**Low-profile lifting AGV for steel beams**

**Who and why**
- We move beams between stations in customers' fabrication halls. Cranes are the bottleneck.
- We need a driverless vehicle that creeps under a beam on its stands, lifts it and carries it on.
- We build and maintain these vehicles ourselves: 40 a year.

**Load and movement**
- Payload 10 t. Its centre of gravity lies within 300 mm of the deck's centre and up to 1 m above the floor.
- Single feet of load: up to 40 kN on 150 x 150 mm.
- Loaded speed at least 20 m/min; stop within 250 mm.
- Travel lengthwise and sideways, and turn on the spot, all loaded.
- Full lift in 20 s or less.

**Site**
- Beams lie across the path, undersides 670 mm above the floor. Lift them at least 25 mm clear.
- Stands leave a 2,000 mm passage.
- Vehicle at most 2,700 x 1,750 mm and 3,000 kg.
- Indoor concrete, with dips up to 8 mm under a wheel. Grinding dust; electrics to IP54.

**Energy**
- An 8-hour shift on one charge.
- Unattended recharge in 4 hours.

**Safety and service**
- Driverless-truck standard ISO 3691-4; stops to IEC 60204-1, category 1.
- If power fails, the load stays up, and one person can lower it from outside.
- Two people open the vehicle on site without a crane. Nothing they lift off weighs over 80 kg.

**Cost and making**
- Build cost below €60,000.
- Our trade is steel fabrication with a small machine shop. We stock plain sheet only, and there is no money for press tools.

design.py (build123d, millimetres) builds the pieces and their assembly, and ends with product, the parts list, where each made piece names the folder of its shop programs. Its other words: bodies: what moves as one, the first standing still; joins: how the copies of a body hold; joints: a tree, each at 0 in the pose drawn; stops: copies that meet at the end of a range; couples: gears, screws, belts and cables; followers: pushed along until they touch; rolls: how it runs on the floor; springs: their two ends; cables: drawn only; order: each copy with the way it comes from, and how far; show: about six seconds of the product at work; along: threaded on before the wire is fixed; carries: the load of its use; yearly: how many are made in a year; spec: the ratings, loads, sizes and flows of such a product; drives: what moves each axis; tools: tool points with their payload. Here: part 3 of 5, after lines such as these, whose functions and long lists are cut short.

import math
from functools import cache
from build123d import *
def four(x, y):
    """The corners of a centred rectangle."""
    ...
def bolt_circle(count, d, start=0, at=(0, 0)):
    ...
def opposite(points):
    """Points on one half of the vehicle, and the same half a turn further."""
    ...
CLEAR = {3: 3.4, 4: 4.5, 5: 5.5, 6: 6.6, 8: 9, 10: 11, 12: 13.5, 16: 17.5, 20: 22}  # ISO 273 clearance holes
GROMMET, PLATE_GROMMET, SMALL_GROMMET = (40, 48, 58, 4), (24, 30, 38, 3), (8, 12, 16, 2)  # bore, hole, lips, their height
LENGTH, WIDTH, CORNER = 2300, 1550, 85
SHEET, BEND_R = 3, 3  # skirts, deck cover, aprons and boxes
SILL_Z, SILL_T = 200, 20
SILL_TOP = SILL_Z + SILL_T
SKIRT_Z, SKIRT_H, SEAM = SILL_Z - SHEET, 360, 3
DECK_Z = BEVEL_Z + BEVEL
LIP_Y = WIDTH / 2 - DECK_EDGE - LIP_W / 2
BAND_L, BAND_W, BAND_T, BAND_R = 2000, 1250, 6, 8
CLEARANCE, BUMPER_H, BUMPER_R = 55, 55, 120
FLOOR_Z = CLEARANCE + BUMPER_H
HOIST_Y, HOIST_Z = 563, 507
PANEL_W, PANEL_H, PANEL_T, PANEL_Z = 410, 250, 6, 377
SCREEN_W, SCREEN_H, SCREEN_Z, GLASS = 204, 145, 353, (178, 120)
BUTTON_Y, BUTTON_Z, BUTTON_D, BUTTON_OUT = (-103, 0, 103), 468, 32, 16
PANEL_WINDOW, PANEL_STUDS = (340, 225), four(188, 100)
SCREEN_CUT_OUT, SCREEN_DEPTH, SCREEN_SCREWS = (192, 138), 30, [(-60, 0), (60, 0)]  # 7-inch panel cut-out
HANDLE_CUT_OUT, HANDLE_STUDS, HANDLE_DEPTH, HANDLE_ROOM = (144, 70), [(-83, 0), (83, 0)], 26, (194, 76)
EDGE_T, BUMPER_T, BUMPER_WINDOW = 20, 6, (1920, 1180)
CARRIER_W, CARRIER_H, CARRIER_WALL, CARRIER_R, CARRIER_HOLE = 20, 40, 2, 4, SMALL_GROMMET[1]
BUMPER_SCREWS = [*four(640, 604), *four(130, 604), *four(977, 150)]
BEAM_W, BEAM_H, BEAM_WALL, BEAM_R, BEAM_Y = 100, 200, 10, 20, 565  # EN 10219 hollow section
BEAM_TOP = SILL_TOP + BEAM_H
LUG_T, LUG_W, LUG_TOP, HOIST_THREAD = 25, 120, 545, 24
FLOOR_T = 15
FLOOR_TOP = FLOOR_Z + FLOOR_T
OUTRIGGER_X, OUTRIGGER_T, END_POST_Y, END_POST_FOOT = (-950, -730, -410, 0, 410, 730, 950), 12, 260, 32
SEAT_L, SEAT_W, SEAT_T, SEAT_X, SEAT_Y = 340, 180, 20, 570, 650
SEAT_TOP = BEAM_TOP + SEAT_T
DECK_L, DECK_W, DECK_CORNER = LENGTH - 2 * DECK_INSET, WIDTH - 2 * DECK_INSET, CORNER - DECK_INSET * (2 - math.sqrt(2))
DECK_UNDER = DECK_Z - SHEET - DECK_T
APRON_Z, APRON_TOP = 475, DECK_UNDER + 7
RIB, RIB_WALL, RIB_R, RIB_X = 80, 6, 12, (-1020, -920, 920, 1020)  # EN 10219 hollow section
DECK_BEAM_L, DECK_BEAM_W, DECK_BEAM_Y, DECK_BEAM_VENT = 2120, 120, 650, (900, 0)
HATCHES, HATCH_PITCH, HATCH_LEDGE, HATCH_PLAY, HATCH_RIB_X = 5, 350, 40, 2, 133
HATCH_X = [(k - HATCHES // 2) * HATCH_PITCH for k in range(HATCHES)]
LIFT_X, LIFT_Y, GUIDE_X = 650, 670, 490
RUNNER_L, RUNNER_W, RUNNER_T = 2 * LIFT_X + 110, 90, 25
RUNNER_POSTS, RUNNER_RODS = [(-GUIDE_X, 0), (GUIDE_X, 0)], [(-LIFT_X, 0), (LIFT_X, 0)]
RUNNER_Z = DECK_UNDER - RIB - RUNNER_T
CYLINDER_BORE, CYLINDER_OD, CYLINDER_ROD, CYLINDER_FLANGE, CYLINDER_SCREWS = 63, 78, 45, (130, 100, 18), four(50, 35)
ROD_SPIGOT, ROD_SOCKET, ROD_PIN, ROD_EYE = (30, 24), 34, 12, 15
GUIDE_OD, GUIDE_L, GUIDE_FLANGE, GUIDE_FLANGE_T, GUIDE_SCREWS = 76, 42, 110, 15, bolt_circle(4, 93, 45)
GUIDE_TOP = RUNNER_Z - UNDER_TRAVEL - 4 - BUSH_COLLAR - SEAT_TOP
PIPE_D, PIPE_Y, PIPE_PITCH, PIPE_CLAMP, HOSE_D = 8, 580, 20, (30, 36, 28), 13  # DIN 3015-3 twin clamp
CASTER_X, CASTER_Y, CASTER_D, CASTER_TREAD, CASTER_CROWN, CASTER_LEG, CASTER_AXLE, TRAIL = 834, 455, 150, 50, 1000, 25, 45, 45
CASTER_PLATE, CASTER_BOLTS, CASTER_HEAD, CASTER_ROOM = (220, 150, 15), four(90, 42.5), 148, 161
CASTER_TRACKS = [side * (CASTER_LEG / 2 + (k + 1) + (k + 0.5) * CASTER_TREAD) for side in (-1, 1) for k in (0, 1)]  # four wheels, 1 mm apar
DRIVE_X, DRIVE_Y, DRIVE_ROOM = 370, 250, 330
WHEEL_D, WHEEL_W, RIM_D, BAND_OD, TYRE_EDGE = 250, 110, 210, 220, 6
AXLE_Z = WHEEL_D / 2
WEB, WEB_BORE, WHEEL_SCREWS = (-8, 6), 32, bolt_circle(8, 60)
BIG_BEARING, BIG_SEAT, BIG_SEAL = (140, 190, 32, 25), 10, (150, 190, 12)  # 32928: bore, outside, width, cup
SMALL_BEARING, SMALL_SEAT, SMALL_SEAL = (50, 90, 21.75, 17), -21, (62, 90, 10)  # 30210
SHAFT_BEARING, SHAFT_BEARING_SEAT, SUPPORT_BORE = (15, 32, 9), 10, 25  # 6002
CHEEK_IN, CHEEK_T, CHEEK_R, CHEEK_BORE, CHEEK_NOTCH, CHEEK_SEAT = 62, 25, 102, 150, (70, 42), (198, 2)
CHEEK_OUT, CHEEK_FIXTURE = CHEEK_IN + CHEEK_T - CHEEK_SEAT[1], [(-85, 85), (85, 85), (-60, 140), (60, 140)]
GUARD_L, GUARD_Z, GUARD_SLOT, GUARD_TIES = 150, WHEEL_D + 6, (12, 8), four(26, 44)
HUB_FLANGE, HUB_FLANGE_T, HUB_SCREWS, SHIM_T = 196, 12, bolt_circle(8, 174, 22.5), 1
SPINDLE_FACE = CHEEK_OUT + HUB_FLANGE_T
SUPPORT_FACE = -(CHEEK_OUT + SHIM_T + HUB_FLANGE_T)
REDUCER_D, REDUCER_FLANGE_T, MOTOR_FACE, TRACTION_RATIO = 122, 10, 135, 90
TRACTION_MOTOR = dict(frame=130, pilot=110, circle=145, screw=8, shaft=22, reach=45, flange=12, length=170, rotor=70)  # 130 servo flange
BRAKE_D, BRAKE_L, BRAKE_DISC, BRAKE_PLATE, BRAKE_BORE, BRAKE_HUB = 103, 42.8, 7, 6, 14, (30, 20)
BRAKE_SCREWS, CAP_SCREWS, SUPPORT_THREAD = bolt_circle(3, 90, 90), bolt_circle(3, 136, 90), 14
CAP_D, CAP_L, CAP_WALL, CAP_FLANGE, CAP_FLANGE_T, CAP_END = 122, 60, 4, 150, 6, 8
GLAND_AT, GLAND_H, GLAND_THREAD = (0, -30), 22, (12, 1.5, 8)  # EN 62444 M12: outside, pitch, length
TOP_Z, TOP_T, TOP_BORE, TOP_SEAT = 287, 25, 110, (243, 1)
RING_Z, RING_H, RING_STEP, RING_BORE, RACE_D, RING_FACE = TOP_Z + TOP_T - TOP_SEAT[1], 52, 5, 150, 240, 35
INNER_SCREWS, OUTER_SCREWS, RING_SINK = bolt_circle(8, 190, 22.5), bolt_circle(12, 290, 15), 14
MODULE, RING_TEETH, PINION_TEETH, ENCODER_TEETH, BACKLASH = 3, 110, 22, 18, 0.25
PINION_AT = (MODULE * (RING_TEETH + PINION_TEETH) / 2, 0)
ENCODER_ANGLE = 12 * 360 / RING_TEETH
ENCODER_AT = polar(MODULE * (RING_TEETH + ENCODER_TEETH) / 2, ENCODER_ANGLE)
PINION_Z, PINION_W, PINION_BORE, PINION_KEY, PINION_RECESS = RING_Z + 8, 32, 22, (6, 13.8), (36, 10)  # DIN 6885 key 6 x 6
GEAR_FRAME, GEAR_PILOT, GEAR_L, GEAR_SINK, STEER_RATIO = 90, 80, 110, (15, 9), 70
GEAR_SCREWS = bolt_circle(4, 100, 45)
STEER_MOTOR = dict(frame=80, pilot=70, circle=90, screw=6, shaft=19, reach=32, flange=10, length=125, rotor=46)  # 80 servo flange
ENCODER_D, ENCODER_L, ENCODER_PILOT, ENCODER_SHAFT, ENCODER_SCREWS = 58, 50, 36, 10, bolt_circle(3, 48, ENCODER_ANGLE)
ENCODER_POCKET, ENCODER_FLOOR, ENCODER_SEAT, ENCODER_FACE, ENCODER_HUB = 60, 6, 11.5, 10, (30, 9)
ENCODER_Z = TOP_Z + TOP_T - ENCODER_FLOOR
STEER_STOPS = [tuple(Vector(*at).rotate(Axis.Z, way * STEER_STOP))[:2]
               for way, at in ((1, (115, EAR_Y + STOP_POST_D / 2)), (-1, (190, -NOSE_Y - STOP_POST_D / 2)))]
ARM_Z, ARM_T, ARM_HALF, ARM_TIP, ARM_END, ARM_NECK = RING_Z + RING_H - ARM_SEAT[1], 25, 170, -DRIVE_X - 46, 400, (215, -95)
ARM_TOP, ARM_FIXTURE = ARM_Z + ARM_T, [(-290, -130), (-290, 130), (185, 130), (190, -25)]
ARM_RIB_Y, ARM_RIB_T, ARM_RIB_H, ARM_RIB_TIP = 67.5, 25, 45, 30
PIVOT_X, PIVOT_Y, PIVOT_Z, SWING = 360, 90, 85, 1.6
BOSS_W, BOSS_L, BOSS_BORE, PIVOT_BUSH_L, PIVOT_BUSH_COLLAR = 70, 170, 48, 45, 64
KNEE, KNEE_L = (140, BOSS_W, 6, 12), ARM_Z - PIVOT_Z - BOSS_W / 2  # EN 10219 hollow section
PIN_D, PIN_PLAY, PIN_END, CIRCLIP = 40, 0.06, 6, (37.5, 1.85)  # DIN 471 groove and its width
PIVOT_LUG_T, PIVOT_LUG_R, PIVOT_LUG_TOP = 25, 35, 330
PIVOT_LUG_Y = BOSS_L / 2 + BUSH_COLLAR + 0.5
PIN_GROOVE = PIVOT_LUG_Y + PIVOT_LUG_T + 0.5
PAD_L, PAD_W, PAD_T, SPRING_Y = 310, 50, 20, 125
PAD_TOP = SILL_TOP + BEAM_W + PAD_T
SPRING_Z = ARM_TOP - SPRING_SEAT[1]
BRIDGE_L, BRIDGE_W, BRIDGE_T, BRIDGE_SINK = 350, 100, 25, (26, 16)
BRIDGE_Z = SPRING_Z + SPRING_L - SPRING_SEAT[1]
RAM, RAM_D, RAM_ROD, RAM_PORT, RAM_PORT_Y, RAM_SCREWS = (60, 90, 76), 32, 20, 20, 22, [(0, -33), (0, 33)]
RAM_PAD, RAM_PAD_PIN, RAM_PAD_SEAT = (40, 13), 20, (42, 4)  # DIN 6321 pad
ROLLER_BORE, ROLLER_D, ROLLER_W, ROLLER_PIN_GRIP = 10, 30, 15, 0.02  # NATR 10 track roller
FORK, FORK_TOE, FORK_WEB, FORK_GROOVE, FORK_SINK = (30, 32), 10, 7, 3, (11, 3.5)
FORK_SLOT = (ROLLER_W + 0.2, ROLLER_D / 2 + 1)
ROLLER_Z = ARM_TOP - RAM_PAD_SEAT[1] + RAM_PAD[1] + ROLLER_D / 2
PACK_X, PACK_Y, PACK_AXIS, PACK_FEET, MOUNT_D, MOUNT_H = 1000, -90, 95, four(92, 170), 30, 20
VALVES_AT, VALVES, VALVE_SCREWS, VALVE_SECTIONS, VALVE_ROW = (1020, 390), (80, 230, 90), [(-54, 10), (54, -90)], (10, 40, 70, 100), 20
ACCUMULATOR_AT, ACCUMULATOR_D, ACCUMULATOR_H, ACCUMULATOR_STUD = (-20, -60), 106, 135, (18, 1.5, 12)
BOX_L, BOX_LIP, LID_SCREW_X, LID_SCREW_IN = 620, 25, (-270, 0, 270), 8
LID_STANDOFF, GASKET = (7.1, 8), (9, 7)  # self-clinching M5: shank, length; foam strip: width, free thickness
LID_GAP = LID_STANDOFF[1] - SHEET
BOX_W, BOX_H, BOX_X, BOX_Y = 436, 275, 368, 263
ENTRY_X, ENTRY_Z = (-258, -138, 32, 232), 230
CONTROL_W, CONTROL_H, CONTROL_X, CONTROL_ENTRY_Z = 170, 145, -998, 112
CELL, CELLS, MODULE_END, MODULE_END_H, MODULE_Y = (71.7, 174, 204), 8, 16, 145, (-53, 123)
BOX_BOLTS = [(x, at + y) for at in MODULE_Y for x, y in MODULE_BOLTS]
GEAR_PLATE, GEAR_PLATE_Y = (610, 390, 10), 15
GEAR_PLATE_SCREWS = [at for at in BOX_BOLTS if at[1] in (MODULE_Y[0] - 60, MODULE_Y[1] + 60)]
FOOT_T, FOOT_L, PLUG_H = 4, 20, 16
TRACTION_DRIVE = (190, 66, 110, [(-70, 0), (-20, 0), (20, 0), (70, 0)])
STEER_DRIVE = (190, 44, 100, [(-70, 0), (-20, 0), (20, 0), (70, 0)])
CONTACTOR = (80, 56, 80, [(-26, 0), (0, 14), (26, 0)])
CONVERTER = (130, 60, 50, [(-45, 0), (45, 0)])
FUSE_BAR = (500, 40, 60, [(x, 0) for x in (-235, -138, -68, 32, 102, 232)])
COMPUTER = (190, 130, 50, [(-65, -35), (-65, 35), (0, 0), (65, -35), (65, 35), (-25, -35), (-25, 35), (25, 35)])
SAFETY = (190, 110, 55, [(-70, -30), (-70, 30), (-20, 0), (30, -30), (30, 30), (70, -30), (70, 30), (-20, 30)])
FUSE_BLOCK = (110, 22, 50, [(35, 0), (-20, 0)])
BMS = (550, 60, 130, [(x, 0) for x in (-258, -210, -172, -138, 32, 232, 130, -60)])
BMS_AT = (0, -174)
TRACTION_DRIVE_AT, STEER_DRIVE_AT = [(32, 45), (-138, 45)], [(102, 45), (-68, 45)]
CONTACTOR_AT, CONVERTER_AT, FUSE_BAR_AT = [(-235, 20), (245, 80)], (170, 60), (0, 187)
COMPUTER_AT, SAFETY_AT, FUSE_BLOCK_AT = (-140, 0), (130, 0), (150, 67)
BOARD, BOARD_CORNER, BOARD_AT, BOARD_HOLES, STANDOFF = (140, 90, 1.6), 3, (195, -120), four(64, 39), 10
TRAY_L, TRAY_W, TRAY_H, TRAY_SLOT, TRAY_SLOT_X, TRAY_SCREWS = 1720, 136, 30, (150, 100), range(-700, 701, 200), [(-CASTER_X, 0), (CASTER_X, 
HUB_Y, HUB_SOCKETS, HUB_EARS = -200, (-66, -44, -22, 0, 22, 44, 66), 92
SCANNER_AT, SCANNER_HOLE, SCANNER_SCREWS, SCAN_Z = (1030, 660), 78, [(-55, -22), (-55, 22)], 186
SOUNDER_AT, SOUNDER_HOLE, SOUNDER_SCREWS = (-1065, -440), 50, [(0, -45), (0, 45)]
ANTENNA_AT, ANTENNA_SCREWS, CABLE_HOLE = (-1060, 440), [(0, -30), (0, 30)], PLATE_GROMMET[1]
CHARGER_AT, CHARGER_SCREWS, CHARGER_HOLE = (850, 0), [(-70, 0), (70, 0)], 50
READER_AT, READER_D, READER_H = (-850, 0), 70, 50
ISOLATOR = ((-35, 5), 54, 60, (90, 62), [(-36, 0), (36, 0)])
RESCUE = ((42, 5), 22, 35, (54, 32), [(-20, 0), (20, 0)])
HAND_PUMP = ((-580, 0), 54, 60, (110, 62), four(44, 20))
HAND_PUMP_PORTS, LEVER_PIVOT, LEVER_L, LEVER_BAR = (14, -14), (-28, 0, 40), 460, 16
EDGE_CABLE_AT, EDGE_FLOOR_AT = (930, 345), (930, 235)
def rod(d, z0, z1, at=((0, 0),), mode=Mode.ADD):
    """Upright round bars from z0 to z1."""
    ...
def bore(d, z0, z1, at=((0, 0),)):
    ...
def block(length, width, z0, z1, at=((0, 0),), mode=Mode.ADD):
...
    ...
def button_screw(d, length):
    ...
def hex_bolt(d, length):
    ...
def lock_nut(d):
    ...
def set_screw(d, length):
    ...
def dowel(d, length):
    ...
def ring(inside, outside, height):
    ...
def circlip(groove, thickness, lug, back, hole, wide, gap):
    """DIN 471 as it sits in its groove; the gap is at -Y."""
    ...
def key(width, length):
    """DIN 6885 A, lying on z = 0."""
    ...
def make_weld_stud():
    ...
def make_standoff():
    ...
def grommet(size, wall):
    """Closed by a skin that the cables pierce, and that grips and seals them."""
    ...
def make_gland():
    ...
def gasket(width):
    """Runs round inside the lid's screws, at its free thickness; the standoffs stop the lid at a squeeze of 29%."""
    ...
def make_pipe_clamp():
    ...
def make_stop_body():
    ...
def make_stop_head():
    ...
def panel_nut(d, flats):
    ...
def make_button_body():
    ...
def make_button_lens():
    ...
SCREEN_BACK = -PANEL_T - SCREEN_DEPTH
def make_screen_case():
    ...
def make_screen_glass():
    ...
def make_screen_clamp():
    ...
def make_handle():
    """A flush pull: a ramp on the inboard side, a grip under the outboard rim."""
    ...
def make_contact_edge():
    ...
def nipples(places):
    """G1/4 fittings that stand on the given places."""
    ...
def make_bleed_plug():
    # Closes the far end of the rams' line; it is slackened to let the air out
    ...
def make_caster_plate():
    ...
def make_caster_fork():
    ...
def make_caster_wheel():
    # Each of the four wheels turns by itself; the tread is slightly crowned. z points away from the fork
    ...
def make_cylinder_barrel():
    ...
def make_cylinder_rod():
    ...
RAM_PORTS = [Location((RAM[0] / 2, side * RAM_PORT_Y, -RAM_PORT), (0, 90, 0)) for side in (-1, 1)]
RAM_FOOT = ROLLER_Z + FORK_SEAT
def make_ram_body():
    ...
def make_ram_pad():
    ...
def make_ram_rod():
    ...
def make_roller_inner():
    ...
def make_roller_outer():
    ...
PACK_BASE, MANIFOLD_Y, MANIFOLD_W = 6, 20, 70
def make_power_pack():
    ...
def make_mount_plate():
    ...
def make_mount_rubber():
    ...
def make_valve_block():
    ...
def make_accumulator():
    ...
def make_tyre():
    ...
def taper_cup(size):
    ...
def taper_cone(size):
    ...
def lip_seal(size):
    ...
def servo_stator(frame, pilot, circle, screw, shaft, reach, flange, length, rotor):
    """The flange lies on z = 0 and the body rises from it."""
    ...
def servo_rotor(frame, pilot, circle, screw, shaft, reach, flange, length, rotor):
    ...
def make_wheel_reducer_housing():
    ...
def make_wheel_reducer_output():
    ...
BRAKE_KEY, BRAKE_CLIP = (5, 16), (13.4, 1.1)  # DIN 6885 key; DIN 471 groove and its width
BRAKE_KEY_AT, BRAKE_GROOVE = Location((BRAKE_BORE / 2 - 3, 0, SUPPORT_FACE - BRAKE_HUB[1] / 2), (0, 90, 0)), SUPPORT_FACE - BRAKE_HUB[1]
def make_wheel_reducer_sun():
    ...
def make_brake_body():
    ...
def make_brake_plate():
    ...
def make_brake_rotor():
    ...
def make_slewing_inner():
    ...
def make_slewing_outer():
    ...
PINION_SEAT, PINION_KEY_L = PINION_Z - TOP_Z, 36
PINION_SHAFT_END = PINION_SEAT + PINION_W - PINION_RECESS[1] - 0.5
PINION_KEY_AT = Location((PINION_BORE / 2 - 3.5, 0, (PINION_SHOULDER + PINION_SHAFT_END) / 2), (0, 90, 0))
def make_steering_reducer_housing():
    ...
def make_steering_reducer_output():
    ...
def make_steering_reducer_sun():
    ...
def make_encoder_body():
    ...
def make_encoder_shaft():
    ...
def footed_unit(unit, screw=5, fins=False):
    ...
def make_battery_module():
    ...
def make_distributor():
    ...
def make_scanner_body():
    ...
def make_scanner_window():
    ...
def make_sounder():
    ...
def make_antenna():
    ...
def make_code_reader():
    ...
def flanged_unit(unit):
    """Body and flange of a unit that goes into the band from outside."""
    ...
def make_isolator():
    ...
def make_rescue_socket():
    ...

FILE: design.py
@cache
def make_hand_pump():
    x, _, z = LEVER_PIVOT
    with BuildPart() as pump:
        flanged_unit(HAND_PUMP)
        block(24, 7, FOOT_T, z + 12, [(x, side * (LEVER_BAR + 7.4) / 2) for side in (-1, 1)])
        with Locations(Location(LEVER_PIVOT, (90, 0, 0))):
            rod(8, -LEVER_BAR / 2 - 1, LEVER_BAR / 2 + 1)
        rod(LEVER_BAR, FOOT_T, z - LEVER_BAR / 2)  # plunger
        nipples([Location((at, 0, -HAND_PUMP[2]), (180, 0, 0)) for at in HAND_PUMP_PORTS])
    return pump.part


@cache
def make_pump_lever():
    # Lies latched along the band, under the scanners' plane, and swings out through the recess
    with BuildPart() as lever:
        with Locations(Location(LEVER_PIVOT, (0, 90, 0))):
            block(LEVER_BAR, LEVER_BAR, -10, LEVER_L - 110)
            rod(24, LEVER_L - 110, LEVER_L)  # grip
        with Locations(Location(LEVER_PIVOT, (90, 0, 0))):
            Hole(4.1)
    return lever.part


# The collector hangs under the floor, and z points down. Its brushes reach to 22 mm above the floor, and ride up the ramps of a charging plate 30 mm high:
# the plate passes 25 mm under the contact edge, and lifts them by 8 of their 12 mm, against 60 N each
CHARGER_H, BRUSH_AT, BRUSH, BRUSH_COLLAR, BRUSH_TRAVEL = 66, [(0, -30), (0, 30)], (60, 24), (68, 32, 6), 12
BRUSH_TOP, BRUSH_FACE, BRUSH_SPRING, BRUSH_SPRING_ENDS = 34, 88, (16, 1.6), (8, 60)


@cache
def make_charger_block():
    with BuildPart() as base:
        block(110, 110, 0, CHARGER_H)
        block(170, 40, 0, 10)
        holes(CLEAR[8], CHARGER_SCREWS)
        block(BRUSH[0] + 0.4, BRUSH[1] + 0.4, BRUSH_TOP, CHARGER_H, BRUSH_AT, Mode.SUBTRACT)
        block(BRUSH_COLLAR[0] + 1, BRUSH_COLLAR[1] + 1, BRUSH_TOP - BRUSH_TRAVEL, BRUSH_TOP + BRUSH_COLLAR[2], BRUSH_AT, Mode.SUBTRACT)
        bore(BRUSH_SPRING[0] + 1, BRUSH_SPRING_ENDS[0], BRUSH_TOP, BRUSH_AT)
    return base.part


@cache
def make_charger_contact():
    with BuildPart() as brush:
        block(*BRUSH, BRUSH_TOP, BRUSH_FACE)
        chamfer(brush.edges().group_by(Axis.Z)[-1], 3)
        block(*BRUSH_COLLAR[:2], BRUSH_TOP, BRUSH_TOP + BRUSH_COLLAR[2])
        bore(BRUSH_SPRING[0] + 1, BRUSH_TOP, BRUSH_SPRING_ENDS[1])
    return brush.part


@cache
def make_charger_spring():
    with BuildPart() as spring:
        rod(BRUSH_SPRING[0], *BRUSH_SPRING_ENDS)
        holes(BRUSH_SPRING[0] - 2 * BRUSH_SPRING[1], [(0, 0)])
    return spring.part


# ---------------------------------------------------------------- where the copies stand

HERE, HALF_TURN, FLIP = Location(), Rot(0, 0, 180), Rot(180, 0, 0)
ON_Y = Rot(90, 0, 0)  # a piece's z along -Y, its y up
ON_X = Plane.YZ.location  # a piece's z along +X, its y up
UNITS = [turn * Pos(DRIVE_X, -DRIVE_Y) for turn in (HERE, HALF_TURN)]
AXLE = Pos(0, 0, AXLE_Z) * ON_Y
BRAKE = AXLE * Pos(0, 0, SUPPORT_FACE) * FLIP
PIVOT = Pos(PIVOT_X, PIVOT_Y, PIVOT_Z) * ON_Y
BRIDGE = Pos(-DRIVE_X, 0, BRIDGE_Z)
ROLLER = Pos(-DRIVE_X, 0, ROLLER_Z)
GEAR = Pos(*PINION_AT, TOP_Z)
GEAR_SHAFT = GEAR * Rot(0, 0, 180 / PINION_TEETH)
STEER_FLANGE = GEAR * Pos(0, 0, -GEAR_L) * FLIP
ENCODER = Pos(*ENCODER_AT, ENCODER_Z)
ENCODER_TURN = ENCODER * Rot(0, 0, ENCODER_ANGLE + 180 / ENCODER_TEETH)
PANEL = HALF_TURN * END_FACE * Pos(0, PANEL_Z)
SCREEN = PANEL * Pos(0, SCREEN_Z - PANEL_Z, PANEL_T)
BUTTONS = [PANEL * Pos(y, BUTTON_Z - PANEL_Z, PANEL_T) for y in BUTTON_Y]
BATTERY = Pos(BOX_X, BOX_Y, FLOOR_TOP)
CABINET = HALF_TURN * BATTERY
GEAR_TOP = CABINET * Pos(0, 0, SHEET + GEAR_PLATE[2])
BOARD_PLACE = GEAR_TOP * Pos(*BOARD_AT, STANDOFF)
CONTROL = Location((CONTROL_X, 0, SILL_TOP), (0, 0, 90))
PACK = Pos(PACK_X, PACK_Y, SILL_TOP + MOUNT_H)
VALVE_BLOCK = Pos(*VALVES_AT, SILL_TOP)
HUB = Pos(CASTER_X, HUB_Y, BEAM_TOP)
SCANNER = Pos(*SCANNER_AT, SILL_TOP)
SOUNDER = Pos(*SOUNDER_AT, SILL_TOP)
ANTENNA = Pos(*ANTENNA_AT, SILL_Z) * FLIP
CHARGER = Pos(*CHARGER_AT, FLOOR_Z) * FLIP
READER = Pos(*READER_AT, FLOOR_Z) * FLIP
BAND_SIDE = Pos(0, BAND_T - BAND_W / 2, (FLOOR_Z + SILL_Z) / 2) * ON_Y
SERVICE = HALF_TURN * BAND_SIDE * Pos(0, 0, BAND_T)
CARRIER_Z = FLOOR_Z - BUMPER_T - CARRIER_H / 2


def on(points, z=0, base=HERE, turn=HERE):
    """Places at the points, at height z in the coordinates of base."""
    return [base * Pos(x, y, z) * turn for x, y in points]


def twice(*places):
    """The places, and the same half a turn further."""
    return [turn * place for turn in (HERE, HALF_TURN) for place in places]


def both(*places):
    """The places in the first drive unit, then in the second."""
    return [unit * place for unit in UNITS for place in places]


def across(points, z, base=HERE, turn=HERE):
    return on(points, z, base, Rot(0, 0, 90) * turn)


SEATS = twice(Pos(SEAT_X, SEAT_Y, BEAM_TOP), Pos(-SEAT_X, SEAT_Y, BEAM_TOP + SEAT_T) * Rot(0, 180, 0))
CYLINDERS = twice(*on([(LIFT_X, LIFT_Y), (LIFT_X, -LIFT_Y)], SEAT_TOP))
GUIDES = on(four(GUIDE_X, LIFT_Y), SEAT_TOP)
CLAMPS = on(four(SEAT_X, PIPE_Y), SEAT_TOP)
RUNNERS = twice(Pos(0, -LIFT_Y, RUNNER_Z))
STOPS = twice(facet(-1), facet(1))
HOISTS = twice(*on([(-HOIST_Y, HOIST_Z), (HOIST_Y, HOIST_Z)], 0, END_FACE))
HANDLE_PLACES = twice(*on(HANDLES[:3], DECK_Z))
CASTER_PLACES = on(CASTERS)
BOXES = [BATTERY, CABINET]
LIDS = [*[box * Pos(0, 0, BOX_H + LID_GAP) for box in BOXES], CONTROL * Pos(0, 0, CONTROL_H + LID_GAP)]
LID_FIXINGS = [at for lid, width in zip(LIDS, (BOX_W, BOX_W, CONTROL_W)) for at in on(lid_screws(width), 0, lid)]
BOX_ENDS = [turn * Pos(BOX_L / 2 - SHEET - 1, 0) * ON_X for turn in (HERE, HALF_TURN)]

PLACES = {
    "Sill plate": [Pos(0, 0, SILL_Z)],
    "Floor plate": [Pos(0, 0, FLOOR_Z)],
    "Band end": twice(Pos(0, 0, FLOOR_Z)),
    "Band side": [BAND_SIDE],
    "Service band": [HALF_TURN * BAND_SIDE],
    "Main beam": twice(Pos(0, -BEAM_Y, SILL_TOP + BEAM_H / 2)),
    "Cross member": twice(*across([(CASTER_X, 0)], SILL_TOP + BEAM_H / 2)),
    "Middle member": across([(0, 0)], SILL_TOP + BEAM_W / 2),
    "Hoist lug": [at * Pos(0, 0, -SHEET - LUG_T) for at in HOISTS],
    "Outrigger": twice(*on([(x, 0) for x in OUTRIGGER_X], turn=ON_X)),
    "End post": twice(*on([(0, -END_POST_Y), (0, END_POST_Y)], turn=ON_Y)),
    "End bevel": [bevel_place(k) for k in (0, 4)],
    "Corner bevel": [bevel_place(k) for k in (1, 3, 5, 7)],
    "Side bevel": [bevel_place(k) for k in (2, 6)],
    "Lift seat": SEATS,
    "Pivot lug": both(PIVOT * Pos(0, 0, PIVOT_LUG_Y), PIVOT * Pos(0, 0, -PIVOT_LUG_Y - PIVOT_LUG_T)),
    "Spring pad": both(Pos(-DRIVE_X, 0, PAD_TOP - PAD_T)),
    "Side skirt": twice(HALF_TURN),
    "End skirt": [HERE],
    "Control skirt": [HALF_TURN],

    "Skirt screw, thread lock": on(SKIRT_SCREWS, SKIRT_Z, turn=FLIP),
    "Control panel": [PANEL],
    "Panel stud": on(PANEL_STUDS, 0, PANEL, FLIP),
    "Panel nut": on(PANEL_STUDS, -SHEET, PANEL, FLIP),
    "Touchscreen case": [SCREEN],
    "Touchscreen glass": [SCREEN],
    "Touchscreen clamp": [SCREEN],
    "Touchscreen screw": on(SCREEN_SCREWS, SCREEN_BACK - SHEET, SCREEN, FLIP),
    "Push button body": BUTTONS,
    "Push button lens": BUTTONS,
    "Push button nut": [at * Pos(0, 0, -PANEL_T) * FLIP for at in BUTTONS],
    "Emergency stop body": STOPS,
    "Emergency stop head": STOPS,
    "Emergency stop nut": [at * Pos(0, 0, -SHEET) * FLIP for at in STOPS],
    "Hoist plug": HOISTS,
    "Bumper plate": [Pos(0, 0, FLOOR_Z - BUMPER_T)],
    "Bumper carrier": twice(Pos(0, 0, CARRIER_Z)),
    "Sill grommet": on(opposite([EDGE_CABLE_AT]), SILL_Z),
    "Floor grommet": on(opposite([EDGE_FLOOR_AT]), FLOOR_Z),
    "Carrier grommet": twice(Pos(LENGTH / 2 - EDGE_T - CARRIER_W, EDGE_FLOOR_AT[1], CARRIER_Z) * ON_X),
    "Bumper contact edge": [Pos(0, 0, CLEARANCE)],
    "Bumper screw, thread lock": on(BUMPER_SCREWS, FLOOR_Z - BUMPER_T, turn=FLIP),
    "Deck cover": [Pos(0, 0, DECK_Z - SHEET)],
    "Deck plate": [Pos(0, 0, DECK_UNDER)],
    "Deck hatch": on([(x, 0) for x in HATCH_X], DECK_UNDER),
    "Hatch rib": across([(x + side * HATCH_RIB_X, 0) for x in HATCH_X for side in (-1, 1)], DECK_UNDER - RIB / 2),
    "Deck lip": twice(Pos(0, -LIP_Y, DECK_Z - SHEET)),
    "Deck beam": twice(Pos(0, -DECK_BEAM_Y, DECK_UNDER - RIB / 2)),
    "Deck rib": across([(x, 0) for x in RIB_X], DECK_UNDER - RIB / 2),
    "Deck runner": RUNNERS,
    "Rod screw, thread lock": [at * Location((x, RUNNER_W / 2, RUNNER_T / 2), (-90, 0, 0)) for at in RUNNERS for x, _ in RUNNER_RODS],
    "End apron": twice(Pos(0, 0, APRON_Z)),
    "Side apron": twice(Pos(0, -DECK_W / 2, (APRON_Z + APRON_TOP) / 2) * ON_Y),
    "Flush handle": HANDLE_PLACES,
    "Handle nut": [nut for at in HANDLE_PLACES for nut in on(HANDLE_STUDS, -SHEET, at, FLIP)],
    "Guide post": on(four(GUIDE_X, LIFT_Y), RUNNER_Z),
    "Guide housing": GUIDES,
    "Guide bush": [at * Pos(0, 0, GUIDE_TOP) for at in GUIDES],
    "Guide screw": [screw for at in GUIDES for screw in on(GUIDE_SCREWS, GUIDE_FLANGE_T, at)],
    "Lift cylinder barrel": CYLINDERS,
    "Lift cylinder rod": CYLINDERS,
    "Cylinder screw": [screw for at in CYLINDERS for screw in on(CYLINDER_SCREWS, CYLINDER_FLANGE[2], at)],
    "Pipe clamp": CLAMPS,
    "Clamp screw": [at * Pos(0, 0, PIPE_CLAMP[2]) for at in CLAMPS],
    "Power pack": [PACK],
    "Pack mount plate": on(PACK_FEET, -MOUNT_H, PACK) + on(PACK_FEET, 0, PACK, FLIP),
    "Pack mount rubber": on(PACK_FEET, -MOUNT_H, PACK),
    "Pack nut": on(PACK_FEET, PACK_BASE, PACK),
    "Valve block": [VALVE_BLOCK],
    "Accumulator": on([ACCUMULATOR_AT], VALVES[2], VALVE_BLOCK),
    "Valve block screw": on(VALVE_SCREWS, 8, VALVE_BLOCK),
    "Caster plate": CASTER_PLACES,
    "Caster fork": CASTER_PLACES,
    "Caster wheel": [at * Location((-TRAIL, y, CASTER_D / 2), (math.copysign(90, -y), 0, 0)) for at in CASTER_PLACES for y in CASTER_TRACKS],
    "Caster bolt": on(SILL_BOLTS, SILL_TOP),
    "Caster nut": on(SILL_BOLTS, SILL_Z - CASTER_PLATE[2], turn=FLIP),
    "Arm plate": both(Pos(0, 0, ARM_Z)),
    "Knee plate": both(Pos(0, 0, ARM_Z)),
    "Arm rib": both(*on([(0, -ARM_RIB_Y), (0, ARM_RIB_Y)], ARM_TOP, turn=ON_Y)),
    "Arm knee": both(Pos(PIVOT_X, PIVOT_Y, ARM_Z - KNEE_L / 2) * Rot(0, 90, 0)),
    "Arm boss": both(PIVOT),
    "Pivot bush": both(PIVOT * Pos(0, 0, BOSS_L / 2), PIVOT * FLIP * Pos(0, 0, BOSS_L / 2)),
    "Pivot pin": both(PIVOT),
    "Pivot circlip": both(*[PIVOT * turn * Pos(0, 0, PIN_GROOVE) for turn in (HERE, Rot(0, 180, 0))]),
    "Spring pillar": both(*on(ARM_PILLARS, PAD_TOP)),
    "Suspension spring": both(*on(ARM_PILLARS, SPRING_Z)),
    "Spring bridge": both(BRIDGE),
    "Pillar screw": both(*on(PILLARS, BRIDGE_T - BRIDGE_SINK[1], BRIDGE)),
    "Preload ram body": both(BRIDGE),
    "Preload ram rod": both(Pos(-DRIVE_X, 0, RAM_FOOT)),
    "Ram fork": both(ROLLER),
    "Fork screw, thread lock": both(ROLLER * Pos(0, 0, FORK_SLOT[1] + FORK_SINK[1]) * FLIP),
    "Ram roller inner": both(ROLLER * ON_Y),
    "Ram roller outer": both(ROLLER * ON_Y),
    "Roller pin": both(ROLLER * ON_Y * Pos(0, 0, -FORK[1] / 2)),
    "Bleed plug": [UNITS[0] * BRIDGE * RAM_PORTS[0]],
    "Ram pad": both(Pos(-DRIVE_X, 0, ARM_TOP - RAM_PAD_SEAT[1])),
    "Ram screw": both(*on(RAM_SCREWS, BRIDGE_T, BRIDGE)),
    "Steering stop": both(*on(STEER_STOPS, ARM_Z)),
    "Steering stop screw, thread lock": both(*on(STEER_STOPS, ARM_TOP)),
    "Slewing ring outer": both(Pos(0, 0, RING_Z)),
    "Slewing ring inner": both(Pos(0, 0, RING_Z)),
    "Outer ring screw, thread lock": both(*on(OUTER_SCREWS, ARM_TOP)),
    "Inner ring screw, thread lock": both(*on(INNER_SCREWS, RING_Z + RING_H - RING_STEP - RING_SINK)),
    "Top plate": both(Pos(0, 0, TOP_Z)),
    "Cheek": both(*[AXLE * turn * Pos(0, 0, CHEEK_IN) for turn in (HERE, Rot(0, 180, 0))]),
    "Cable guard": both(Pos(0, 0, GUARD_Z)),
    "Wheel rim": both(AXLE),
    "Tyre band": both(AXLE * Pos(0, 0, -FACE)),
    "Tyre": both(AXLE),
    "Spindle bearing cup": both(AXLE * Pos(0, 0, BIG_SEAT)),
    "Spindle bearing cone": both(AXLE * Pos(0, 0, BIG_SEAT)),
    "Spindle seal": both(AXLE * Pos(0, 0, FACE - BIG_SEAL[2])),
    "Support bearing cup": both(AXLE * Pos(0, 0, SMALL_SEAT) * FLIP),
    "Support bearing cone": both(AXLE * Pos(0, 0, SMALL_SEAT) * FLIP),
    "Support seal": both(AXLE * Pos(0, 0, SMALL_SEAL[2] - FACE) * FLIP),
    "Wheel spindle": both(AXLE),
    "End support": both(AXLE),
    "Bearing shim": both(AXLE * Pos(0, 0, -CHEEK_OUT - SHIM_T)),
    "Spindle screw, thread lock": both(*on(HUB_SCREWS, SPINDLE_FACE + REDUCER_FLANGE_T, AXLE)),
    "Support screw, thread lock": both(*on(HUB_SCREWS, SUPPORT_FACE, AXLE, FLIP)),
    "Wheel screw, thread lock": both(*on(WHEEL_SCREWS, WEB[0], AXLE, FLIP)),
    "Wheel reducer housing": both(AXLE),
    "Wheel reducer output": both(AXLE),
    "Wheel reducer sun": both(AXLE),
    "Traction motor stator": both(AXLE * Pos(0, 0, MOTOR_FACE)),
    "Traction motor rotor": both(AXLE * Pos(0, 0, MOTOR_FACE)),
    "Traction motor screw": both(*on(bolt_circle(4, TRACTION_MOTOR["circle"], 45), MOTOR_FACE + TRACTION_MOTOR["flange"], AXLE)),
    "Shaft bearing outer": both(BRAKE * Pos(0, 0, -SHAFT_BEARING_SEAT)),
    "Shaft bearing inner": both(BRAKE * Pos(0, 0, -SHAFT_BEARING_SEAT)),
    "Brake key": both(AXLE * BRAKE_KEY_AT),
    "Brake rotor": both(BRAKE),
    "Brake plate": both(BRAKE),
    "Brake body": both(BRAKE),
    "Brake circlip": both(BRAKE * Pos(0, 0, BRAKE_HUB[1])),
    "Brake screw": both(*on(BRAKE_SCREWS, BRAKE_L, BRAKE)),
    "Brake cap": both(BRAKE),
    "Brake gland": both(BRAKE * Pos(*GLAND_AT, CAP_L)),
    "Cap screw": both(*on(CAP_SCREWS, CAP_FLANGE_T, BRAKE)),
    "Steering reducer housing": both(GEAR),
    "Steering reducer output": both(GEAR_SHAFT),
    "Steering reducer sun": both(GEAR),
    "Steering reducer screw": both(*on(GEAR_SCREWS, TOP_T - GEAR_SINK[1], GEAR)),
    "Steering motor stator": both(STEER_FLANGE),
    "Steering motor rotor": both(STEER_FLANGE),
    "Steering motor screw": both(*on(bolt_circle(4, STEER_MOTOR["circle"], 45), STEER_MOTOR["flange"], STEER_FLANGE)),
    "Steering pinion": both(GEAR_SHAFT * Pos(0, 0, PINION_SEAT)),
    "Pinion key": both(GEAR_SHAFT * PINION_KEY_AT),
    "Pinion washer": both(GEAR * Pos(0, 0, PINION_SHAFT_END + 0.5)),
    "Pinion screw, thread lock": both(GEAR * Pos(0, 0, PINION_SHAFT_END + 3.5)),
    "Steering encoder body": both(ENCODER),
    "Steering encoder shaft": both(ENCODER_TURN),
    "Encoder screw": both(*on(ENCODER_SCREWS, ENCODER_FLOOR, ENCODER)),
    "Encoder pinion": both(ENCODER_TURN * Pos(0, 0, ENCODER_SEAT)),
    "Encoder set screw": both(ENCODER_TURN * Pos(ENCODER_HUB[0] / 2 - 0.5, 0, ENCODER_SEAT + SET_SCREW_Z) * Rot(0, 90, 0)),
    "Power box": BOXES,
    "Power box end": [box * end for box in BOXES for end in BOX_ENDS],
    "Power box lid": LIDS[:2],
    "Power box gasket": LIDS[:2],
    "Lid standoff": [at * Pos(0, 0, -LID_STANDOFF[1]) for at in LID_FIXINGS],
    "Lid screw, thread lock": [at * Pos(0, 0, SHEET) for at in LID_FIXINGS],
    "Grommet": [box * Pos(x, SHEET - BOX_W / 2, ENTRY_Z) * ON_Y for box in BOXES for x in ENTRY_X] + [CONTROL * end * Pos(0, CONTROL_ENTRY_Z)
        for end in BOX_ENDS],
    "Battery module": on([(0, MODULE_Y[0])], SHEET, BATTERY) + on([(0, MODULE_Y[1])], SHEET, BATTERY, HALF_TURN),
    "Module screw": on(BOX_BOLTS, SHEET + MODULE_END_H, BATTERY),
    "Battery manager": on([BMS_AT], SHEET, BATTERY),
    "Manager screw": on(BMS_SCREWS, SHEET + FOOT_T, BATTERY),
    "Gear plate": [CABINET * Pos(0, 0, SHEET)],
    "Gear plate screw": on(GEAR_PLATE_SCREWS, 0, GEAR_TOP),
    "Traction servo drive": across(TRACTION_DRIVE_AT, 0, GEAR_TOP),
    "Steering servo drive": across(STEER_DRIVE_AT, 0, GEAR_TOP),
    "Contactor": across(CONTACTOR_AT, 0, GEAR_TOP),
    "Converter": across([CONVERTER_AT], 0, GEAR_TOP),
    "Fuse bar": on([FUSE_BAR_AT], 0, GEAR_TOP),
    "Cabinet screw": on(GEAR_PLATE_THREADS[5], FOOT_T, GEAR_TOP),
    "Standoff": on(GEAR_PLATE_THREADS[3], 0, GEAR_TOP),
    "Output board": [BOARD_PLACE],
    "Board screw": on(BOARD_HOLES, BOARD[2], BOARD_PLACE),
    "Control box": [CONTROL],
    "Control box end": [CONTROL * end for end in BOX_ENDS],
    "Control box lid": LIDS[2:],
    "Control box gasket": LIDS[2:],
    "Navigation computer": on([COMPUTER_AT], SHEET, CONTROL),
    "Safety controller": on([SAFETY_AT], SHEET, CONTROL),
    "Fuse block": on([FUSE_BLOCK_AT], SHEET, CONTROL),
    "Controller screw": on(CONTROL_SCREWS, SILL_TOP + SHEET + FOOT_T),
    "Cable tray": [Pos(0, 0, BEAM_TOP)],
    "Tray screw, thread lock": on(TRAY_SCREWS, BEAM_TOP + SHEET),
    "Sensor distributor": twice(HUB),
    "Distributor screw": twice(*on([(0, -HUB_EARS), (0, HUB_EARS)], FOOT_T, HUB)),
    "Safety scanner body": twice(SCANNER),
    "Safety scanner window": twice(SCANNER),
    "Scanner screw": twice(*on(SCANNER_SCREWS, FOOT_T, SCANNER)),
    "Sounder": [SOUNDER],
    "Sounder screw": on(SOUNDER_SCREWS, FOOT_T, SOUNDER),
    "Antenna": [ANTENNA],
    "Antenna screw": on(ANTENNA_SCREWS, FOOT_T, ANTENNA),
    "Charging block": [CHARGER],
    "Charging contact": on(BRUSH_AT, 0, CHARGER),
    "Charging spring": on(BRUSH_AT, 0, CHARGER),
    "Charging block screw": on(CHARGER_SCREWS, 10, CHARGER),
    "Floor code reader": [READER],
    "Reader screw": on(CHARGER_SCREWS, 10, READER),
    "Battery isolator": on([ISOLATOR[0]], 0, SERVICE),
    "Brake release socket": on([RESCUE[0]], 0, SERVICE),
    "Hand pump body": on([HAND_PUMP[0]], 0, SERVICE),
    "Hand pump lever": on([HAND_PUMP[0]], 0, SERVICE),
    "Service screw, thread lock": on(SERVICE_THREADS, FOOT_T, SERVICE),
}

if __name__ == "__main__":
    assembly = Compound(children=[
        *[at * make_sill_plate() for at in PLACES["Sill plate"]],  # Sill plate
        *[at * make_floor_plate() for at in PLACES["Floor plate"]],  # Floor plate
        *[at * make_band_end() for at in PLACES["Band end"]],  # Band end
        *[at * make_band_side() for at in PLACES["Band side"]],  # Band side
        *[at * make_service_band() for at in PLACES["Service band"]],  # Service band
        *[at * make_main_beam() for at in PLACES["Main beam"]],  # Main beam
        *[at * make_cross_member() for at in PLACES["Cross member"]],  # Cross member
        *[at * make_middle_member() for at in PLACES["Middle member"]],  # Middle member
        *[at * make_hoist_lug() for at in PLACES["Hoist lug"]],  # Hoist lug
        *[at * make_outrigger() for at in PLACES["Outrigger"]],  # Outrigger
        *[at * make_end_post() for at in PLACES["End post"]],  # End post
        *[at * make_end_bevel() for at in PLACES["End bevel"]],  # End bevel
        *[at * make_corner_bevel() for at in PLACES["Corner bevel"]],  # Corner bevel
        *[at * make_side_bevel() for at in PLACES["Side bevel"]],  # Side bevel
        *[at * make_lift_seat() for at in PLACES["Lift seat"]],  # Lift seat
        *[at * make_pivot_lug() for at in PLACES["Pivot lug"]],  # Pivot lug
        *[at * make_spring_pad() for at in PLACES["Spring pad"]],  # Spring pad
        *[at * make_side_skirt() for at in PLACES["Side skirt"]],  # Side skirt
        *[at * make_end_skirt() for at in PLACES["End skirt"]],  # End skirt
        *[at * make_control_skirt() for at in PLACES["Control skirt"]],  # Control skirt
        *[at * button_screw(6, 16) for at in PLACES["Skirt screw, thread lock"]],  # Skirt screw, thread lock
        *[at * make_control_panel() for at in PLACES["Control panel"]],  # Control panel
        *[at * make_weld_stud() for at in PLACES["Panel stud"]],  # Panel stud
        *[at * lock_nut(5) for at in PLACES["Panel nut"]],  # Panel nut
        *[at * make_screen_case() for at in PLACES["Touchscreen case"]],  # Touchscreen case
        *[at * make_screen_glass() for at in PLACES["Touchscreen glass"]],  # Touchscreen glass
        *[at * make_screen_clamp() for at in PLACES["Touchscreen clamp"]],  # Touchscreen clamp
        *[at * cap_screw(5, 12) for at in PLACES["Touchscreen screw"]],  # Touchscreen screw
        *[at * make_button_body() for at in PLACES["Push button body"]],  # Push button body
        *[at * make_button_lens() for at in PLACES["Push button lens"]],  # Push button lens
        *[at * panel_nut(22, 26) for at in PLACES["Push button nut"]],  # Push button nut
        *[at * make_stop_body() for at in PLACES["Emergency stop body"]],  # Emergency stop body
        *[at * make_stop_head() for at in PLACES["Emergency stop head"]],  # Emergency stop head
        *[at * panel_nut(50, 58) for at in PLACES["Emergency stop nut"]],  # Emergency stop nut
        *[at * make_hoist_plug() for at in PLACES["Hoist plug"]],  # Hoist plug
        *[at * make_bumper_plate() for at in PLACES["Bumper plate"]],  # Bumper plate
        *[at * make_bumper_carrier() for at in PLACES["Bumper carrier"]],  # Bumper carrier
        *[at * grommet(PLATE_GROMMET, SILL_T) for at in PLACES["Sill grommet"]],  # Sill grommet
        *[at * grommet(PLATE_GROMMET, FLOOR_T) for at in PLACES["Floor grommet"]],  # Floor grommet
        *[at * grommet(SMALL_GROMMET, CARRIER_WALL) for at in PLACES["Carrier grommet"]],  # Carrier grommet
        *[at * make_contact_edge() for at in PLACES["Bumper contact edge"]],  # Bumper contact edge
        *[at * cap_screw(8, 20) for at in PLACES["Bumper screw, thread lock"]],  # Bumper screw, thread lock
        *[at * make_deck_cover() for at in PLACES["Deck cover"]],  # Deck cover
        *[at * make_deck_plate() for at in PLACES["Deck plate"]],  # Deck plate
        *[at * make_deck_hatch() for at in PLACES["Deck hatch"]],  # Deck hatch
        *[at * make_hatch_rib() for at in PLACES["Hatch rib"]],  # Hatch rib
        *[at * make_deck_lip() for at in PLACES["Deck lip"]],  # Deck lip
        *[at * make_deck_beam() for at in PLACES["Deck beam"]],  # Deck beam
        *[at * make_deck_rib() for at in PLACES["Deck rib"]],  # Deck rib
        *[at * make_deck_runner() for at in PLACES["Deck runner"]],  # Deck runner
        *[at * cap_screw(ROD_PIN, 80) for at in PLACES["Rod screw, thread lock"]],  # Rod screw, thread lock
        *[at * make_end_apron() for at in PLACES["End apron"]],  # End apron
        *[at * make_side_apron() for at in PLACES["Side apron"]],  # Side apron
        *[at * make_handle() for at in PLACES["Flush handle"]],  # Flush handle
        *[at * lock_nut(8) for at in PLACES["Handle nut"]],  # Handle nut
        *[at * make_guide_post() for at in PLACES["Guide post"]],  # Guide post
        *[at * make_guide_housing() for at in PLACES["Guide housing"]],  # Guide housing
        *[at * make_guide_bush() for at in PLACES["Guide bush"]],  # Guide bush
        *[at * cap_screw(8, 30) for at in PLACES["Guide screw"]],  # Guide screw
        *[at * make_cylinder_barrel() for at in PLACES["Lift cylinder barrel"]],  # Lift cylinder barrel
        *[at * make_cylinder_rod() for at in PLACES["Lift cylinder rod"]],  # Lift cylinder rod
        *[at * cap_screw(12, 35) for at in PLACES["Cylinder screw"]],  # Cylinder screw
        *[at * make_pipe_clamp() for at in PLACES["Pipe clamp"]],  # Pipe clamp
        *[at * cap_screw(6, 40) for at in PLACES["Clamp screw"]],  # Clamp screw
        *[at * make_power_pack() for at in PLACES["Power pack"]],  # Power pack
        *[at * make_mount_plate() for at in PLACES["Pack mount plate"]],  # Pack mount plate
        *[at * make_mount_rubber() for at in PLACES["Pack mount rubber"]],  # Pack mount rubber
        *[at * lock_nut(8) for at in PLACES["Pack nut"]],  # Pack nut
        *[at * make_valve_block() for at in PLACES["Valve block"]],  # Valve block
        *[at * make_accumulator() for at in PLACES["Accumulator"]],  # Accumulator
        *[at * cap_screw(8, 25) for at in PLACES["Valve block screw"]],  # Valve block screw
        *[at * make_caster_plate() for at in PLACES["Caster plate"]],  # Caster plate
        *[at * make_caster_fork() for at in PLACES["Caster fork"]],  # Caster fork
        *[at * make_caster_wheel() for at in PLACES["Caster wheel"]],  # Caster wheel
        *[at * hex_bolt(16, 60) for at in PLACES["Caster bolt"]],  # Caster bolt
        *[at * lock_nut(16) for at in PLACES["Caster nut"]],  # Caster nut
        *[at * make_arm_plate() for at in PLACES["Arm plate"]],  # Arm plate
        *[at * make_knee_plate() for at in PLACES["Knee plate"]],  # Knee plate
        *[at * make_arm_rib() for at in PLACES["Arm rib"]],  # Arm rib
        *[at * make_arm_knee() for at in PLACES["Arm knee"]],  # Arm knee
        *[at * make_arm_boss() for at in PLACES["Arm boss"]],  # Arm boss
        *[at * make_pivot_bush() for at in PLACES["Pivot bush"]],  # Pivot bush
        *[at * make_pivot_pin() for at in PLACES["Pivot pin"]],  # Pivot pin
        *[at * circlip(CIRCLIP[0], 1.75, 6, 4.4, 2.5, 5, 5.6) for at in PLACES["Pivot circlip"]],  # Pivot circlip
        *[at * make_spring_pillar() for at in PLACES["Spring pillar"]],  # Spring pillar
        *[at * make_suspension_spring() for at in PLACES["Suspension spring"]],  # Suspension spring
        *[at * make_spring_bridge() for at in PLACES["Spring bridge"]],  # Spring bridge
        *[at * cap_screw(16, 240) for at in PLACES["Pillar screw"]],  # Pillar screw
        *[at * make_ram_body() for at in PLACES["Preload ram body"]],  # Preload ram body
        *[at * make_ram_rod() for at in PLACES["Preload ram rod"]],  # Preload ram rod
        *[at * make_ram_fork() for at in PLACES["Ram fork"]],  # Ram fork
        *[at * button_screw(6, 12) for at in PLACES["Fork screw, thread lock"]],  # Fork screw, thread lock
        *[at * make_roller_inner() for at in PLACES["Ram roller inner"]],  # Ram roller inner
        *[at * make_roller_outer() for at in PLACES["Ram roller outer"]],  # Ram roller outer
        *[at * dowel(ROLLER_BORE, FORK[1]) for at in PLACES["Roller pin"]],  # Roller pin
        *[at * make_bleed_plug() for at in PLACES["Bleed plug"]],  # Bleed plug
        *[at * make_ram_pad() for at in PLACES["Ram pad"]],  # Ram pad
        *[at * cap_screw(8, 40) for at in PLACES["Ram screw"]],  # Ram screw
        *[at * make_steering_stop() for at in PLACES["Steering stop"]],  # Steering stop
        *[at * cap_screw(16, 45) for at in PLACES["Steering stop screw, thread lock"]],  # Steering stop screw, thread lock
        *[at * make_slewing_outer() for at in PLACES["Slewing ring outer"]],  # Slewing ring outer
        *[at * make_slewing_inner() for at in PLACES["Slewing ring inner"]],  # Slewing ring inner
        *[at * cap_screw(12, 45) for at in PLACES["Outer ring screw, thread lock"]],  # Outer ring screw, thread lock
        *[at * cap_screw(12, 55) for at in PLACES["Inner ring screw, thread lock"]],  # Inner ring screw, thread lock
        *[at * make_top_plate() for at in PLACES["Top plate"]],  # Top plate
        *[at * make_cheek() for at in PLACES["Cheek"]],  # Cheek
        *[at * make_cable_guard() for at in PLACES["Cable guard"]],  # Cable guard
        *[at * make_wheel_rim() for at in PLACES["Wheel rim"]],  # Wheel rim
        *[at * ring(RIM_D, BAND_OD, WHEEL_W) for at in PLACES["Tyre band"]],  # Tyre band
        *[at * make_tyre() for at in PLACES["Tyre"]],  # Tyre
        *[at * taper_cup(BIG_BEARING) for at in PLACES["Spindle bearing cup"]],  # Spindle bearing cup
        *[at * taper_cone(BIG_BEARING) for at in PLACES["Spindle bearing cone"]],  # Spindle bearing cone
        *[at * lip_seal(BIG_SEAL) for at in PLACES["Spindle seal"]],  # Spindle seal
        *[at * taper_cup(SMALL_BEARING) for at in PLACES["Support bearing cup"]],  # Support bearing cup
        *[at * taper_cone(SMALL_BEARING) for at in PLACES["Support bearing cone"]],  # Support bearing cone
        *[at * lip_seal(SMALL_SEAL) for at in PLACES["Support seal"]],  # Support seal

        *[at * make_wheel_spindle() for at in PLACES["Wheel spindle"]],  # Wheel spindle
        *[at * make_end_support() for at in PLACES["End support"]],  # End support
        *[at * make_bearing_shim() for at in PLACES["Bearing shim"]],  # Bearing shim
        *[at * cap_screw(10, 45) for at in PLACES["Spindle screw, thread lock"]],  # Spindle screw, thread lock
        *[at * cap_screw(10, 35) for at in PLACES["Support screw, thread lock"]],  # Support screw, thread lock
        *[at * cap_screw(10, 30) for at in PLACES["Wheel screw, thread lock"]],  # Wheel screw, thread lock
        *[at * make_wheel_reducer_housing() for at in PLACES["Wheel reducer housing"]],  # Wheel reducer housing
        *[at * make_wheel_reducer_output() for at in PLACES["Wheel reducer output"]],  # Wheel reducer output
        *[at * make_wheel_reducer_sun() for at in PLACES["Wheel reducer sun"]],  # Wheel reducer sun
        *[at * servo_stator(**TRACTION_MOTOR) for at in PLACES["Traction motor stator"]],  # Traction motor stator
        *[at * servo_rotor(**TRACTION_MOTOR) for at in PLACES["Traction motor rotor"]],  # Traction motor rotor
        *[at * cap_screw(8, 25) for at in PLACES["Traction motor screw"]],  # Traction motor screw
        *[at * ring(20.9, SHAFT_BEARING[1], SHAFT_BEARING[2]) for at in PLACES["Shaft bearing outer"]],  # Shaft bearing outer
        *[at * ring(SHAFT_BEARING[0], 20.4, SHAFT_BEARING[2]) for at in PLACES["Shaft bearing inner"]],  # Shaft bearing inner
        *[at * key(*BRAKE_KEY) for at in PLACES["Brake key"]],  # Brake key
        *[at * make_brake_rotor() for at in PLACES["Brake rotor"]],  # Brake rotor
        *[at * make_brake_plate() for at in PLACES["Brake plate"]],  # Brake plate
        *[at * make_brake_body() for at in PLACES["Brake body"]],  # Brake body
        *[at * circlip(BRAKE_CLIP[0], 1, 3.5, 2.1, 1.7, 3.4, 3.3) for at in PLACES["Brake circlip"]],  # Brake circlip
        *[at * cap_screw(5, 55) for at in PLACES["Brake screw"]],  # Brake screw
        *[at * make_brake_cap() for at in PLACES["Brake cap"]],  # Brake cap
        *[at * make_gland() for at in PLACES["Brake gland"]],  # Brake gland
        *[at * cap_screw(5, 16) for at in PLACES["Cap screw"]],  # Cap screw
        *[at * make_steering_reducer_housing() for at in PLACES["Steering reducer housing"]],  # Steering reducer housing
        *[at * make_steering_reducer_output() for at in PLACES["Steering reducer output"]],  # Steering reducer output
        *[at * make_steering_reducer_sun() for at in PLACES["Steering reducer sun"]],  # Steering reducer sun
        *[at * cap_screw(8, 30) for at in PLACES["Steering reducer screw"]],  # Steering reducer screw
        *[at * servo_stator(**STEER_MOTOR) for at in PLACES["Steering motor stator"]],  # Steering motor stator
        *[at * servo_rotor(**STEER_MOTOR) for at in PLACES["Steering motor rotor"]],  # Steering motor rotor
        *[at * cap_screw(6, 20) for at in PLACES["Steering motor screw"]],  # Steering motor screw
        *[at * make_steering_pinion() for at in PLACES["Steering pinion"]],  # Steering pinion
        *[at * key(PINION_KEY[0], PINION_KEY_L) for at in PLACES["Pinion key"]],  # Pinion key
        *[at * ring(9, 28, 3) for at in PLACES["Pinion washer"]],  # Pinion washer
        *[at * cap_screw(8, 20) for at in PLACES["Pinion screw, thread lock"]],  # Pinion screw, thread lock
        *[at * make_encoder_body() for at in PLACES["Steering encoder body"]],  # Steering encoder body
        *[at * make_encoder_shaft() for at in PLACES["Steering encoder shaft"]],  # Steering encoder shaft
        *[at * cap_screw(4, 12) for at in PLACES["Encoder screw"]],  # Encoder screw
        *[at * make_encoder_pinion() for at in PLACES["Encoder pinion"]],  # Encoder pinion
        *[at * set_screw(4, 10) for at in PLACES["Encoder set screw"]],  # Encoder set screw
        *[at * make_power_box() for at in PLACES["Power box"]],  # Power box
        *[at * make_power_box_end() for at in PLACES["Power box end"]],  # Power box end
        *[at * make_power_box_lid() for at in PLACES["Power box lid"]],  # Power box lid
        *[at * gasket(BOX_W) for at in PLACES["Power box gasket"]],  # Power box gasket
        *[at * ring(5, *LID_STANDOFF) for at in PLACES["Lid standoff"]],  # Lid standoff
        *[at * button_screw(5, 10) for at in PLACES["Lid screw, thread lock"]],  # Lid screw, thread lock
        *[at * grommet(GROMMET, SHEET) for at in PLACES["Grommet"]],  # Grommet
        *[at * make_battery_module() for at in PLACES["Battery module"]],  # Battery module
        *[at * cap_screw(8, 160) for at in PLACES["Module screw"]],  # Module screw
        *[at * footed_unit(BMS, 8) for at in PLACES["Battery manager"]],  # Battery manager
        *[at * cap_screw(8, 20) for at in PLACES["Manager screw"]],  # Manager screw
        *[at * make_gear_plate() for at in PLACES["Gear plate"]],  # Gear plate
        *[at * cap_screw(8, 25) for at in PLACES["Gear plate screw"]],  # Gear plate screw
        *[at * footed_unit(TRACTION_DRIVE, fins=True) for at in PLACES["Traction servo drive"]],  # Traction servo drive
        *[at * footed_unit(STEER_DRIVE, fins=True) for at in PLACES["Steering servo drive"]],  # Steering servo drive
        *[at * footed_unit(CONTACTOR) for at in PLACES["Contactor"]],  # Contactor
        *[at * footed_unit(CONVERTER) for at in PLACES["Converter"]],  # Converter
        *[at * footed_unit(FUSE_BAR) for at in PLACES["Fuse bar"]],  # Fuse bar
        *[at * cap_screw(5, 12) for at in PLACES["Cabinet screw"]],  # Cabinet screw
        *[at * make_standoff() for at in PLACES["Standoff"]],  # Standoff
        *[at * make_output_board() for at in PLACES["Output board"]],  # Output board
        *[at * cap_screw(3, 8) for at in PLACES["Board screw"]],  # Board screw
        *[at * make_control_box() for at in PLACES["Control box"]],  # Control box
        *[at * make_control_box_end() for at in PLACES["Control box end"]],  # Control box end
        *[at * make_control_box_lid() for at in PLACES["Control box lid"]],  # Control box lid
        *[at * gasket(CONTROL_W) for at in PLACES["Control box gasket"]],  # Control box gasket
        *[at * footed_unit(COMPUTER, fins=True) for at in PLACES["Navigation computer"]],  # Navigation computer
        *[at * footed_unit(SAFETY) for at in PLACES["Safety controller"]],  # Safety controller
        *[at * footed_unit(FUSE_BLOCK) for at in PLACES["Fuse block"]],  # Fuse block
        *[at * cap_screw(5, 16) for at in PLACES["Controller screw"]],  # Controller screw
        *[at * make_cable_tray() for at in PLACES["Cable tray"]],  # Cable tray
        *[at * button_screw(6, 16) for at in PLACES["Tray screw, thread lock"]],  # Tray screw, thread lock
        *[at * make_distributor() for at in PLACES["Sensor distributor"]],  # Sensor distributor
        *[at * cap_screw(5, 16) for at in PLACES["Distributor screw"]],  # Distributor screw
        *[at * make_scanner_body() for at in PLACES["Safety scanner body"]],  # Safety scanner body
        *[at * make_scanner_window() for at in PLACES["Safety scanner window"]],  # Safety scanner window
        *[at * cap_screw(5, 16) for at in PLACES["Scanner screw"]],  # Scanner screw
        *[at * make_sounder() for at in PLACES["Sounder"]],  # Sounder
        *[at * cap_screw(5, 16) for at in PLACES["Sounder screw"]],  # Sounder screw
        *[at * make_antenna() for at in PLACES["Antenna"]],  # Antenna
        *[at * cap_screw(4, 12) for at in PLACES["Antenna screw"]],  # Antenna screw
        *[at * make_charger_block() for at in PLACES["Charging block"]],  # Charging block
        *[at * make_charger_contact() for at in PLACES["Charging contact"]],  # Charging contact
        *[at * make_charger_spring() for at in PLACES["Charging spring"]],  # Charging spring
        *[at * cap_screw(8, 25) for at in PLACES["Charging block screw"]],  # Charging block screw
        *[at * make_code_reader() for at in PLACES["Floor code reader"]],  # Floor code reader
        *[at * cap_screw(8, 25) for at in PLACES["Reader screw"]],  # Reader screw
        *[at * make_isolator() for at in PLACES["Battery isolator"]],  # Battery isolator
        *[at * make_rescue_socket() for at in PLACES["Brake release socket"]],  # Brake release socket
        *[at * make_hand_pump() for at in PLACES["Hand pump body"]],  # Hand pump body
        *[at * make_pump_lever() for at in PLACES["Hand pump lever"]],  # Hand pump lever
        *[at * button_screw(5, 10) for at in PLACES["Service screw, thread lock"]],  # Service screw, thread lock
    ])

# ---------------------------------------------------------------- the product: pieces

S235, S355, DC01, C45, ALLOY = "mild steel S235", "structural steel S355", "steel DC01", "steel C45", "alloy steel 42CrMo4"
BRONZE, ALUMINIUM, STAINLESS, BEARING_STEEL, EPDM = "phosphor bronze", "aluminium 6061-T6", "stainless steel 304", "bearing steel 100Cr6", "rubber EPDM"
BODY_PAINT, FRAME_PAINT, UNIT_PAINT, BOX_PAINT = "#3c3d3c paint", "#161616 paint", "#4a4d52 paint", "light grey paint"
ZINC, RED_PLASTIC = "zinc steel", "#e0283f plastic"

TOUCHSCREEN = "7 inch touchscreen 24 V 8 W, IP65, cut-out 192 x 138"
PUSH_BUTTON = "push button 22 mm, short body, momentary, 1 NO, lit 24 V"
EMERGENCY_STOP = "emergency stop button, 30 mm head in a sunk M50 guard cup, latching, 2 NC, 24 V 3 A"
LIFT_CYLINDER = ("hydraulic cylinder 63/45 x 110, double-acting, head flange, spherical cap with eye, double load-holding valve, "
                 "stroke encoder and pressure sensors, 210 bar")
POWER_PACK = "hydraulic power pack 48 V 2 kW, 5 L/min, 160 bar relief, check valve, 5 L tank"
VALVE_BANK = ("hydraulic valve block 24 V, CAN, 210 bar: four proportional 4/3 sections of 1.5 L/min, "
              "a section with a normally closed and a normally open seat valve, 1 mm orifice, pressure sensor and 55 bar relief, "
              "and a hand pump port with flow divider and shuttle valves")
LOWERING_PUMP = "hydraulic hand pump, cartridge with flange, 12 cm3 a stroke, 160 bar, captive lever with catch"
PACK_MOUNT = "rubber buffer mount 30 x 20 M8, two studs"
CASTER = "four-wheel swivel castor 150 x 50, crowned cast nylon wheels that turn separately, trail 45, plate 220 x 150, 7500 kg"
PRELOAD_RAM = "hydraulic block cylinder 32/20 x 44, single-acting, non-rotating piston, 180 bar"
TRACK_ROLLER = "yoke track roller NATR10-PP, 10 x 30 x 15, needle bearing, crowned, sealed, 5.5 kN"
SLEWING_RING = "four-point slewing ring bearing 100 x 336 x 52, 110 teeth of module 3, sealed, static 480 kN"
PRESS_ON_TYRE = "press-on tyre 250 x 110 x 210, cast polyurethane 93 Shore A on a steel band, 2500 kg"
WHEEL_REDUCER = "planetary wheel reducer 90:1, flange output on a floating carrier, through shaft, 520 N m"
TRACTION_SERVO = "servo motor 48 V 2 kW, 3000 rpm, 6.4 N m, 130 flange, with encoder"
STEERING_REDUCER = "planetary reducer 70:1, 90 frame, 130 N m"
STEERING_SERVO = "servo motor 48 V 750 W, 3000 rpm, 2.4 N m, 80 flange, with encoder"
STEERING_ENCODER = "absolute multi-turn encoder 58 mm, clamping flange, shaft 10 x 20, 24 V, CAN"
SPRING_BRAKE = "spring-applied brake, 8 N m size with springs for 4 N m, 24 V, bore 14, 103 x 42.8"
SAFETY_SCANNER = "safety laser scanner 270 degrees, 24 V 4 W, scan data on Ethernet"
FOAM_STRIP = "self-adhesive EPDM foam strip 9 x 7, closed cell, cut to length"
COLLECTOR = "charging current collector, two sprung brushes with 12 mm of travel, 60 V 100 A"


def made(folder, material, finish, **more):
    return {"folder": folder, "material": material, "finish": finish, **more}
